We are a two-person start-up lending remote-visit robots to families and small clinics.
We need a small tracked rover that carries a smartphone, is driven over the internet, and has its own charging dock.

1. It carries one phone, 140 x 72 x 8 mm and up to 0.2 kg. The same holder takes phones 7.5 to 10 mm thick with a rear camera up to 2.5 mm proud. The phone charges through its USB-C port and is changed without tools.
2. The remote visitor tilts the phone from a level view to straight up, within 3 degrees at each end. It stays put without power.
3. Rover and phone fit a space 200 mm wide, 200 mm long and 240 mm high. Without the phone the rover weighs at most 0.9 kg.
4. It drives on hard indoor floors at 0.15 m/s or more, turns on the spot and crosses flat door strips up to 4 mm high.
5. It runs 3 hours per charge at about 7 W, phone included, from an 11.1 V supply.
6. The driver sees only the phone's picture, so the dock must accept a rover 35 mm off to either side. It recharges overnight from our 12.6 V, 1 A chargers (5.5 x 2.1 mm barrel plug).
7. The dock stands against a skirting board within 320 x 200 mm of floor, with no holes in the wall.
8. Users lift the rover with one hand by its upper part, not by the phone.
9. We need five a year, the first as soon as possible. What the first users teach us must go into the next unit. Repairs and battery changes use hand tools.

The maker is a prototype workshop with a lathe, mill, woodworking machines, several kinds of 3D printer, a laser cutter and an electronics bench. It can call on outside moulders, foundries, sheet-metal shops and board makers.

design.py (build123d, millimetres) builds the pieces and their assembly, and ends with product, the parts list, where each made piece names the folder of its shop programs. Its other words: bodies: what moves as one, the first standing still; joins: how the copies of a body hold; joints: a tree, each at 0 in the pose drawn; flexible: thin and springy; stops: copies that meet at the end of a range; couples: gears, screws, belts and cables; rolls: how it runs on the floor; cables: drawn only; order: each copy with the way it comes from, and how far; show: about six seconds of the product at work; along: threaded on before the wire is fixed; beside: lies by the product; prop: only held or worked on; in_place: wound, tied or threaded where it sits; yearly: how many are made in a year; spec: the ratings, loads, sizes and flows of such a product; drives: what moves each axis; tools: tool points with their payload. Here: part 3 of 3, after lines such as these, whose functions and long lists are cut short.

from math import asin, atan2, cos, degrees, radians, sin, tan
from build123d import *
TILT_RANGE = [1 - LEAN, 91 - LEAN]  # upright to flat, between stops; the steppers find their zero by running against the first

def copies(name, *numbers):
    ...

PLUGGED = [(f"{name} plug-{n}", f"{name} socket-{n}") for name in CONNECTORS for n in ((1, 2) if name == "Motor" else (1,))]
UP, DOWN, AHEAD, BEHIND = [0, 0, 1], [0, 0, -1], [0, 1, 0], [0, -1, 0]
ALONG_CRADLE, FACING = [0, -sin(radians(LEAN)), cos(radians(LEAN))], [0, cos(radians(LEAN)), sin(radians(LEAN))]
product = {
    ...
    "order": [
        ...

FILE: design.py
        {"put": ["Stepper driver-1", "Stepper driver chip-1", "Stepper driver socket-1"], "from": UP, "travel": 15},
        {"put": ["Buck converter-1", "Buck converter coil-1"], "from": UP, "travel": 15},
        {"put": ["Battery protection-1"], "from": UP, "travel": 15},
        {"put": ["Harness splice-1"], "from": UP, "travel": 15},
        {"put": ["Splice tie-1"], "in_place": "tied"},
        {"put": ["@left side"], "from": [-1, 0, 0], "travel": 40},
        {"put": copies("Foot screw", 1, 2), "from": UP, "travel": 12},
        {"put": ["Brace screw-1"], "from": [-1, 0, 0], "travel": 50},
        {"put": ["@cradle"], "from": [1, 0, 0], "travel": 15},
        {"put": ["@right side"], "from": [1, 0, 0], "travel": 40},
        {"put": copies("Foot screw", 3, 4), "from": UP, "travel": 12},
        {"put": ["Brace screw-2"], "from": [1, 0, 0], "travel": 50},
        {"put": copies("Cradle set screw", 1, 2), "from": FACING, "travel": 12},
        {"put": [plug for plug, _ in PLUGGED], "from": UP, "travel": 15},
        {"put": ["Phone-1"], "from": ALONG_CRADLE, "travel": 145},
        {"put": ["Phone plug-1"], "from": [-v for v in ALONG_CRADLE], "travel": 8},
        {"put": ["Rubber band-1"], "in_place": "wound"},
        {"group": "dock", "steps": [
            {"put": ["Dock plank-1"]},
            {"put": ["Dock tape-1"], "from": AHEAD, "travel": 10},
            {"put": ["Left guide tube-1", "Right guide tube-1"], "from": UP, "travel": 20},
            {"put": copies("Tube screw", 1, 2), "from": UP, "travel": 30},
            {"put": ["Dock rail-1"], "from": UP, "travel": 20},
            {"put": copies("Rail screw", 1, 2), "from": UP, "travel": 20},
            {"put": copies("Dock contact", 1, 2), "from": UP, "travel": 20},
            {"put": copies("Dock contact screw", 1, 2, 3, 4), "from": UP, "travel": 15},
            {"put": ["Charger socket-1"], "from": [-1, 0, 0], "travel": 16},
            {"put": ["Charger socket nut-1"], "from": [1, 0, 0], "travel": 12},
            {"put": ["Charger plug-1"], "from": [-1, 0, 0], "travel": 10}]},
        {"put": ["@dock"], "from": AHEAD, "travel": 120},
    ],
    "show": [{"move": {"roll": -150}, "seconds": 1.5}, {"move": {"tilt": TILT_RANGE[0]}, "seconds": 1}, {"move": {"tilt": 40}, "seconds": 1.5}, {"move": {"tilt": 0}, "seconds": 1}, {"move": {"roll": 0}, "seconds": 1.5}],
    "spec": {"grams": 770, "volts": 11.1, "watts": 7, "run_hours": 3},
}
